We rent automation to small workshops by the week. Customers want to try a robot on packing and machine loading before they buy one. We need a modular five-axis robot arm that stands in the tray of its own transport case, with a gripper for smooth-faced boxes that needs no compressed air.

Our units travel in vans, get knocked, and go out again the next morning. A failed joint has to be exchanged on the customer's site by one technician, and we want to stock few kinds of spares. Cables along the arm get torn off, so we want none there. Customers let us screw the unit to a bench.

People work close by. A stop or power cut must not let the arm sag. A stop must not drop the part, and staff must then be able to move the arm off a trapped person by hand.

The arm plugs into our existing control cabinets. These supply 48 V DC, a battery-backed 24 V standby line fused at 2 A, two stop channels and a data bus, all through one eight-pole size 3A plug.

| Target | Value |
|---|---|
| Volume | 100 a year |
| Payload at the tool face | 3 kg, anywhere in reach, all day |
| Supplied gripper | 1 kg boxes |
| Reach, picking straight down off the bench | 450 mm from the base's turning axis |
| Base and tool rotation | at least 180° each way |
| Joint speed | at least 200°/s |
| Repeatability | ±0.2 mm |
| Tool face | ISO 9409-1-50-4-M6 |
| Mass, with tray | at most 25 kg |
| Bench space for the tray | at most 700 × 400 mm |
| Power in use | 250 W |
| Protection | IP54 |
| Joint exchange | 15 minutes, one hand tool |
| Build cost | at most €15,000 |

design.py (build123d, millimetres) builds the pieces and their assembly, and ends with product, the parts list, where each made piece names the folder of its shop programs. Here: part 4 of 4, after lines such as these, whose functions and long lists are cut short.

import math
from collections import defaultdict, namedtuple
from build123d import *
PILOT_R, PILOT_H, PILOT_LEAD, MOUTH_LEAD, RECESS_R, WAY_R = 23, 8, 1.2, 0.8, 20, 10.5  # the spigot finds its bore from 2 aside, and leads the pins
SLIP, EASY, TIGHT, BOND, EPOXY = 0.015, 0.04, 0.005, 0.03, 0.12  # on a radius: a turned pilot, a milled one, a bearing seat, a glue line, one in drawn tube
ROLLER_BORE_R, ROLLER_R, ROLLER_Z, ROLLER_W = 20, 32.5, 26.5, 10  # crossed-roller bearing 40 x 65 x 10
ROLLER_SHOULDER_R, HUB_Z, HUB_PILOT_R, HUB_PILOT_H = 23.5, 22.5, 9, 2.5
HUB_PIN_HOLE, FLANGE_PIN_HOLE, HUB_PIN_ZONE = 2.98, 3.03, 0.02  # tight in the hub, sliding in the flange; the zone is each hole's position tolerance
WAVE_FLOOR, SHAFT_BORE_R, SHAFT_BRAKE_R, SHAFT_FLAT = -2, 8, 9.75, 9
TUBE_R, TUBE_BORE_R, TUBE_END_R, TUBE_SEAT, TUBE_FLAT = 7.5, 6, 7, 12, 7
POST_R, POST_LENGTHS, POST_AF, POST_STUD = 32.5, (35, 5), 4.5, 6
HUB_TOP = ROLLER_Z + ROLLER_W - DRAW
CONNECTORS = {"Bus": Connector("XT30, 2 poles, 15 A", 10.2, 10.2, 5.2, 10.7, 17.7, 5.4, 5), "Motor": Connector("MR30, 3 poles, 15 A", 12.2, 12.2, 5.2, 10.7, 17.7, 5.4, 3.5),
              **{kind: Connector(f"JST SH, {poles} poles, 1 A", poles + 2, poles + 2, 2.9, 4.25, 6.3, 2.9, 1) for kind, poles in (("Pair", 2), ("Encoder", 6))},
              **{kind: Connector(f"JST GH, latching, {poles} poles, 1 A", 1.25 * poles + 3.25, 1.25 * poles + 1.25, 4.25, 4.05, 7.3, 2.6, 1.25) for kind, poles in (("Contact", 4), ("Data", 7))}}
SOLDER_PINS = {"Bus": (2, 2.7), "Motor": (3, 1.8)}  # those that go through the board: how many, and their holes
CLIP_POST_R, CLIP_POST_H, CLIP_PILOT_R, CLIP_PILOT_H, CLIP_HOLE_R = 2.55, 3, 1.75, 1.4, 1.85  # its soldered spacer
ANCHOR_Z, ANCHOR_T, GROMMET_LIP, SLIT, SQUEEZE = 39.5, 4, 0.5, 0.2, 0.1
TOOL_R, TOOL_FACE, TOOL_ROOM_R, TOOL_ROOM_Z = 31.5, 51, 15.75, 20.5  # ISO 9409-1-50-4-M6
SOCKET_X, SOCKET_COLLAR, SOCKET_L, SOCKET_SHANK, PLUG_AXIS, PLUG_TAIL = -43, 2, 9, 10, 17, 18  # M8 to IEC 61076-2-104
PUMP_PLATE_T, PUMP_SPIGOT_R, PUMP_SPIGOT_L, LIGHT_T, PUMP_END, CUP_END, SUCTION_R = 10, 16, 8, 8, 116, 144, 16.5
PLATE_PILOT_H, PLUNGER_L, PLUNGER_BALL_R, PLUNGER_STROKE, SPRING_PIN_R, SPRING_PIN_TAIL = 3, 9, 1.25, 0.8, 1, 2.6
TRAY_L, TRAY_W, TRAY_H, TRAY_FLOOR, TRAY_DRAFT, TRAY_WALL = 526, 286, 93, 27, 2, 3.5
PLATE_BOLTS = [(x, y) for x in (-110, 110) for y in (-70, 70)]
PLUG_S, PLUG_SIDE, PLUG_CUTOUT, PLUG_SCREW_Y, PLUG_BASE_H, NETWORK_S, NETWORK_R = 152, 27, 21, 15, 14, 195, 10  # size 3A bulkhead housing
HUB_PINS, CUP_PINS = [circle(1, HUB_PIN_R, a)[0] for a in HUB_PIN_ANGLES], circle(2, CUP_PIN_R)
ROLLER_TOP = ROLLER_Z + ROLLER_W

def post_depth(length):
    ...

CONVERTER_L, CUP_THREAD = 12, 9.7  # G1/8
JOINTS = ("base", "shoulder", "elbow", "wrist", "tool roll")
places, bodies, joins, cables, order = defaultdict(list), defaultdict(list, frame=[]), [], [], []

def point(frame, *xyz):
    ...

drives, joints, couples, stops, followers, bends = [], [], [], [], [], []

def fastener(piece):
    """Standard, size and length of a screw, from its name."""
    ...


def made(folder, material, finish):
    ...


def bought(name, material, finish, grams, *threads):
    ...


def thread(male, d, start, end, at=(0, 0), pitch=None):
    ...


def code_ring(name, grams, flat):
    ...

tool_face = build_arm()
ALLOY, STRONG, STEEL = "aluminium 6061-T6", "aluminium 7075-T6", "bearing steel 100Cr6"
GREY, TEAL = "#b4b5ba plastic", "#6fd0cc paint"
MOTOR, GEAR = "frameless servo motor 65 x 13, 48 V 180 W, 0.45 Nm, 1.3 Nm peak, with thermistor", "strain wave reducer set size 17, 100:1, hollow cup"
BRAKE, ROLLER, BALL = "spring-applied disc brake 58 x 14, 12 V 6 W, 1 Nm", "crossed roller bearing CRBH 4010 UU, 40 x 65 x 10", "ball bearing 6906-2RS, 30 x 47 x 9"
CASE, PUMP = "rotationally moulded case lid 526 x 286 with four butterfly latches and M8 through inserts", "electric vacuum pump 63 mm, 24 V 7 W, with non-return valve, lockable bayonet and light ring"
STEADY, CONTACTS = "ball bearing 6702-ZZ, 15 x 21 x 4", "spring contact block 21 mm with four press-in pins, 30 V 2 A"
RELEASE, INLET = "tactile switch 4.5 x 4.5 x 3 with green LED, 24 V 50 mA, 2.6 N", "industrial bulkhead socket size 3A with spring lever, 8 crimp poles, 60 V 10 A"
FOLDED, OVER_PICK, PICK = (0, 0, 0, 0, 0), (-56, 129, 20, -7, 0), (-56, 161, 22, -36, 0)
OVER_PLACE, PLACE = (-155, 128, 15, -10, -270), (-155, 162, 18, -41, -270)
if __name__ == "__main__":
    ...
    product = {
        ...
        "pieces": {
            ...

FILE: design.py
            "Upper tube": made("upper_tube", ALLOY, "aluminium"),
            "Forearm tube": made("forearm_tube", ALLOY, "aluminium"),
            "Link flange": made("link_flange", ALLOY, "polished aluminium"),
            "Tool flange": made("tool_flange", ALLOY, "aluminium"),
            "Tool shroud": made("tool_shroud", "resin", GREY),
            "Pump plate": made("pump_plate", ALLOY, "aluminium"),
            "Base flange": made("base_flange", ALLOY, "aluminium"),
            "Upright": made("upright", ALLOY, "aluminium"),
            "Cheek": made("cheek", ALLOY, "aluminium"),
            "Foot": made("foot", ALLOY, "aluminium"),
            "Wedge bar": made("wedge_bar", "aluminium 6063-T6", "aluminium"),
            "Slope gasket": made("slope_gasket", "foam", "#8c8d92 foam"),
            "Panel gasket": made("panel_gasket", "foam", "black foam"),
            "Slope cover": made("slope_cover", "stainless steel 304", "stainless steel"),
            "Connector panel": made("connector_panel", "acetal (POM)", "black plastic"),
            "Slotted plate": made("slotted_plate", "aluminium 6063-T6", "aluminium"),
            "Rest block": made("rest_block", ALLOY, "black paint"),
            "Rest pad": made("rest_pad", "felt", "#d8d6d0 felt"),
            "Stator": bought(MOTOR, "electrical steel M270-35A", "copper", 165),
            "Rotor": bought(MOTOR, "mild steel S235", "blackened steel", 95),
            "Circular spline": bought(GEAR, "ductile iron", "steel", 60),
            "Flexspline": bought(GEAR, "alloy steel 42CrMo4", "steel", 32),
            "Wave generator": bought(GEAR, STEEL, "steel", 60),
            "Output bearing inner": bought(ROLLER, STEEL, "steel", 68),
            "Output bearing outer": bought(ROLLER, STEEL, "steel", 82),
            "Front bearing inner": bought(BALL, STEEL, "steel", 17),
            "Front bearing outer": bought(BALL, STEEL, "steel", 28),
            "Rear bearing inner": {"bought": "BEARING 6804"},
            "Rear bearing outer": {"bought": "BEARING 6804"},
            "Tube bearing inner": bought(STEADY, STEEL, "steel", 1.3),
            "Tube bearing outer": bought(STEADY, STEEL, "steel", 2.1),
            "Bearing shim": bought("shim washer 28.5 x 31.9 x 0.4", "spring steel", "steel", 0.5),
            "Brake body": bought(BRAKE, "mild steel S235", "blackened steel", 175),
            "Brake disc": bought(BRAKE, "mild steel S235", "steel", 15),
            "Motor code ring": code_ring("magnetic encoder ring 39 x 19.5 on a set-screw hub, incremental with index", 15, SHAFT_FLAT),
            "Output code ring": code_ring("magnetic encoder ring 39 x 15 on a set-screw hub, absolute, 19 bit", 16, TUBE_FLAT),
            "Read head": bought("magnetic encoder read head, curved board, 5 V 0.13 A, BiSS on RS-422", "FR4", "green plastic", 4),
            "Tube seal": bought("rotary shaft seal 15 x 21 x 3, NBR", "rubber NBR", "black rubber", 1),
            "Wiper ring": bought("face lip seal 80 x 82 x 8, NBR", "rubber NBR", "black rubber", 3),
            "Pilot O-ring": {"bought": "ORING 43x1.5", "material": "rubber NBR"},
            "Cap O-ring": bought("O-ring 80 x 2, NBR", "rubber NBR", "black rubber", 1),
            "Light pipe": bought("barbed light pipe 2 x 14", "PC", "#7ee060 plastic", 0.1),
            "Lamp grommet": bought("diaphragm grommet 6.5 x 2 for a 2 mm stem, silicone", "silicone", "black rubber", 0.05),
            "Release switch": bought(RELEASE, "PA6-GF30", "black plastic", 0.1),
            "Release key": bought(RELEASE, "PC", "#7ee060 plastic", 0.01),
            "Clip post": bought("solder-in spacer M2.5 x 3, tinned", "mild steel S235", "zinc steel", 0.4, thread(False, 2.5, CLIP_POST_H, -CLIP_PILOT_H)),
            "Cable clip": bought("P-clip for 2.4 mm cable, M2.5", "PA6", "white plastic", 0.1),
            "Sealing washer": bought("sealing washer 2.6 x 5 x 0.5", "PA6", "black plastic", 0.01),
            "Module plug": bought("shrouded, keyed blind-mate power header 2 x 9, 2 mm, 4.5 A a pin, gold", "PBT-GF30", "black plastic", 1.5),
            "Module socket": bought("keyed blind-mate power socket 2 x 9, 2 mm, 4.5 A a pin, gold", "PBT-GF30", "black plastic", 1.5),
            **{f"{kind} {half}": bought(f"connector {size.name}, {half}", "PA6", *(("yellow plastic", 1) if kind in SOLDER_PINS else ("white plastic", 0.1)))
               for kind, size in CONNECTORS.items() for half in ("header", "plug")},
            "Side header": bought(f"connector {CONNECTORS['Data'].name}, side-entry header", "PA6", "white plastic", 0.1),
            **{f"Standoff {length}": bought(f"hexagon standoff M2.5 x {length}, male-female", "brass C360", "brass", round(0.13 * length + 0.1, 1), thread(True, 2.5, 0, -POST_STUD),
                                            thread(False, 2.5, length, length - post_depth(length))) for length in POST_LENGTHS},
            "Vacuum pump": bought(PUMP, "ABS", "white plastic", 220, thread(False, CUP_THREAD, PUMP_END, PUMP_END - 9, pitch=0.907)),
            "Pump light ring": bought(PUMP, "PC", "#7fb8ff plastic", 7),
            "Suction cup": bought("bellows suction cup 33 mm, G1/8", "TPU", "#35b567 plastic", 9, thread(True, CUP_THREAD, PUMP_END, PUMP_END - 7, pitch=0.907)),
            "Tool converter": bought("potted tool I/O module with CAN terminator and converter, 18 to 60 V from either of two inputs to 24 V 1 A", "PBT-GF30", "black plastic", 18),
            "Tool socket": bought("M8 panel socket, 4 poles, 30 V 3 A", "brass C360", "chrome", 4, thread(True, 8, SOCKET_COLLAR + SOCKET_L, SOCKET_COLLAR + 1, pitch=1)),
            "Angled plug": bought("M8 angled cable plug, 4 poles, 30 V 3 A", "TPU", "black plastic", 6, thread(False, 8, SOCKET_COLLAR + SOCKET_L - 6, SOCKET_COLLAR + SOCKET_L, pitch=1)),
            "Lead gland": bought("elbow cable gland M6 for 2 to 3 mm", "brass C360", "chrome", 6),
            "Contact block": bought(CONTACTS, "PBT-GF30", "black plastic", 2),
            "Contact pin": bought(CONTACTS, "brass C360", "brass", 0.1),
            "Ball plunger": bought("spring ball plunger M4 x 9, 8 N", "stainless steel 304", "stainless steel", 0.7, thread(True, 4, PLUNGER_L, 0)),
            "Power socket": bought(INLET, "zinc", "dark grey paint", 35),
            "Socket lever": bought(INLET, "stainless steel 304", "stainless steel", 10),
            "Power plug": bought("industrial plug size 3A with M20 gland, 8 poles, 60 V 10 A", "zinc", "#4a4e58 paint", 70),
            "Network socket": bought("RJ45 feed-through M20 with cap, IP67", "PA6", "black plastic", 14, thread(True, 2 * NETWORK_R, 0, -13, pitch=1.5)),
            "Network socket nut": bought("lock nut M20 x 1.5", "PA6", "black plastic", 1, thread(False, 2 * NETWORK_R, 0, 4, pitch=1.5)),
            "Nut M3": {"bought": "ISO4032 M3"},
            "Tube grommet": bought("slit three-hole cable grommet 21 x 4, NBR", "rubber NBR", "black rubber", 1.6),
            "Board grommet": bought("slit open cable bush 14 x 12, NBR", "rubber NBR", "black rubber", 0.2),
            "Notch grommet": bought("slit two-hole cable grommet 7 mm, NBR", "rubber NBR", "black rubber", 0.1),
            "Slot grommet": bought("slit oval cable bush 17 x 6, NBR", "rubber NBR", "black rubber", 0.3),
            "Lead grommet": bought("slit oval cable bush 16.4 x 6.4, NBR", "rubber NBR", "black rubber", 0.2),
            "Base grommet": bought("slit three-hole cable grommet 21 mm, NBR", "rubber NBR", "black rubber", 2),
            "Slot nut": bought("T-slot nut 8, M6", "mild steel S235", "zinc steel", 8, thread(False, 6, 2, -4.5)),
            "Case tray": bought(CASE, "HDPE", "#1e1f22 plastic", 2000, *[thread(False, 8, TRAY_FLOOR, 0, at) for at in PLATE_BOLTS]),
            "Latch": bought(CASE, "steel DC01", "black paint", 24),
            "Latch slide": bought(CASE, "steel DC01", "black paint", 18),
            "Latch wing": bought(CASE, "steel DC01", "black paint", 9),
            **{piece: {"bought": "ISO2338 " + piece.split()[-1]} for piece in places if piece.startswith("Pin ")},
            **{piece: {"bought": f"{fastener(piece)[0]} {piece.split()[-1]}"} for piece in places if "crew M" in piece},
        },
        "bodies": bodies,
        "joins": joins,
        "joints": joints,
        "stops": stops,
        "couples": couples,
        "followers": followers,
        "bends": bends,
        "drives": drives,
        # The payload is the arm's, within the limits that stand with the drives; the one 33 mm cup on it holds 42 N at 60 kPa, and so carries 1.5 kg
        "tools": [{"on": "Tool flange-1", "at": point(tool_face, 0, 0, TOOL_FACE), "payload_kg": 3}],
        # Rails. 48 V, 5 A in use: from the cabinet, which holds the bus to 10 A and has its fuse and brake resistor, through the plug on the wedge, then by
        #   the red and black cores and 4 + 4 contacts of each coupling from servo board to servo board. It is a safety extra-low voltage and needs no earth.
        # Standby, 24 V 1.2 A at most: from the cabinet, where it is fused at 2 A, buffered by a battery and never switched by a stop; by two cores of the green cable
        #   and 2 contacts of each coupling, and back by the black core. Every converter takes the higher of bus and standby through two diodes.
        #   On each servo board 12 V 0.8 A for gates and brake, 5 V 0.4 A for the read heads and 3.3 V 0.15 A for the controller. In the tool flange 24 V 1 A
        #   from the tool converter.
        # Motor, 4.5 A and for seconds 11 A: the bridge of its own servo board, by three orange cores and a 15 A plug; its thermistor by the white lead.
        #   Its heat leaves through the housing.
        # Brake, 12 V 0.5 A: from the gate supply, behind both stop channels, by the blue lead; it closes without power, and a 33 V clamp makes that quick.
        # Brake release: while the green lamp in a cap is held in, its switch feeds that one brake from the standby rail, past the stop channels and the processor;
        #   the gates stay dead. The same switch shorts the motor's phases through two solid-state relays. The brake's feed from this switch and the relays
        #   are both locked out while the gates have supply, so that the switch never frees a brake without the short.
        #   The joint is then turned by hand through its gear, and the arm is held up meanwhile. Without the cabinet, its 24 V battery pack goes on the plug.
        # Motor encoder and output encoder: the board's two BiSS inputs with their RS-422 transceivers, by the grey leads.
        # Stop: the button and the enabling switch at the cabinet open two channels. These run with the data bus in the green cable through every module;
        #   either one takes the supply from all five bridges' gates and all five brakes, whatever the processors do, and the cabinet then drops the bus.
        #   Controllers, encoders and the tool go on from the standby rail.
        # Module order: the ID core ends at each servo board and begins anew behind it, so each drive reads what lies between it and the next, and calls that one.
        # Pump, 24 V 0.3 A, with its vacuum sensor: the tool converter, by the M8 socket, the grey lead round the tool flange, the contact board and the bayonet's
        #   contact block. It keeps its grip through a stop, and lets go only when it is told to; with no supply at all its non-return valve keeps the cup shut.
        "cables": cables,
        "order": order,
        "show": [{"move": dict(zip(JOINTS, pose)), "seconds": seconds} for pose, seconds in (
            (OVER_PICK, 1.1), (PICK, 0.5), (OVER_PICK, 0.5), (OVER_PLACE, 1.5), (PLACE, 0.5), (OVER_PLACE, 0.5), (FOLDED, 1.5))],
        # Each pair of dowel holes in a hub or a flange is reamed in one set-up, and gauged from its bearing shoulder and its axis, so that any flange or flexspline fits any hub.
        "tolerances": {piece: {"general": "ISO 2768-mK", "datums": [[0, ROLLER_SHOULDER_R - 1, shoulder], [0, pilot, ANCHOR_Z - 1]],
                               "features": [{"at": [*pin, z], "d": hole, "size": "H7", "position": HUB_PIN_ZONE} for z, pins in pairs.items() for pin in pins]}
                       for piece, shoulder, pairs, pilot, hole in (("Output hub", ROLLER_Z, {HUB_TOP - 2: HUB_PINS, HUB_Z + 2: CUP_PINS}, WAY_R - SLIP, HUB_PIN_HOLE),
                                                                   ("Output flange", ROLLER_TOP, {HUB_TOP + 2: HUB_PINS}, WAY_R, FLANGE_PIN_HOLE))},
        "spec": {"grams": 23000, "volts": 48, "watts": 250, "ip": 54, "mates": [["Tool flange-1", "PCD 50"]]},
    }
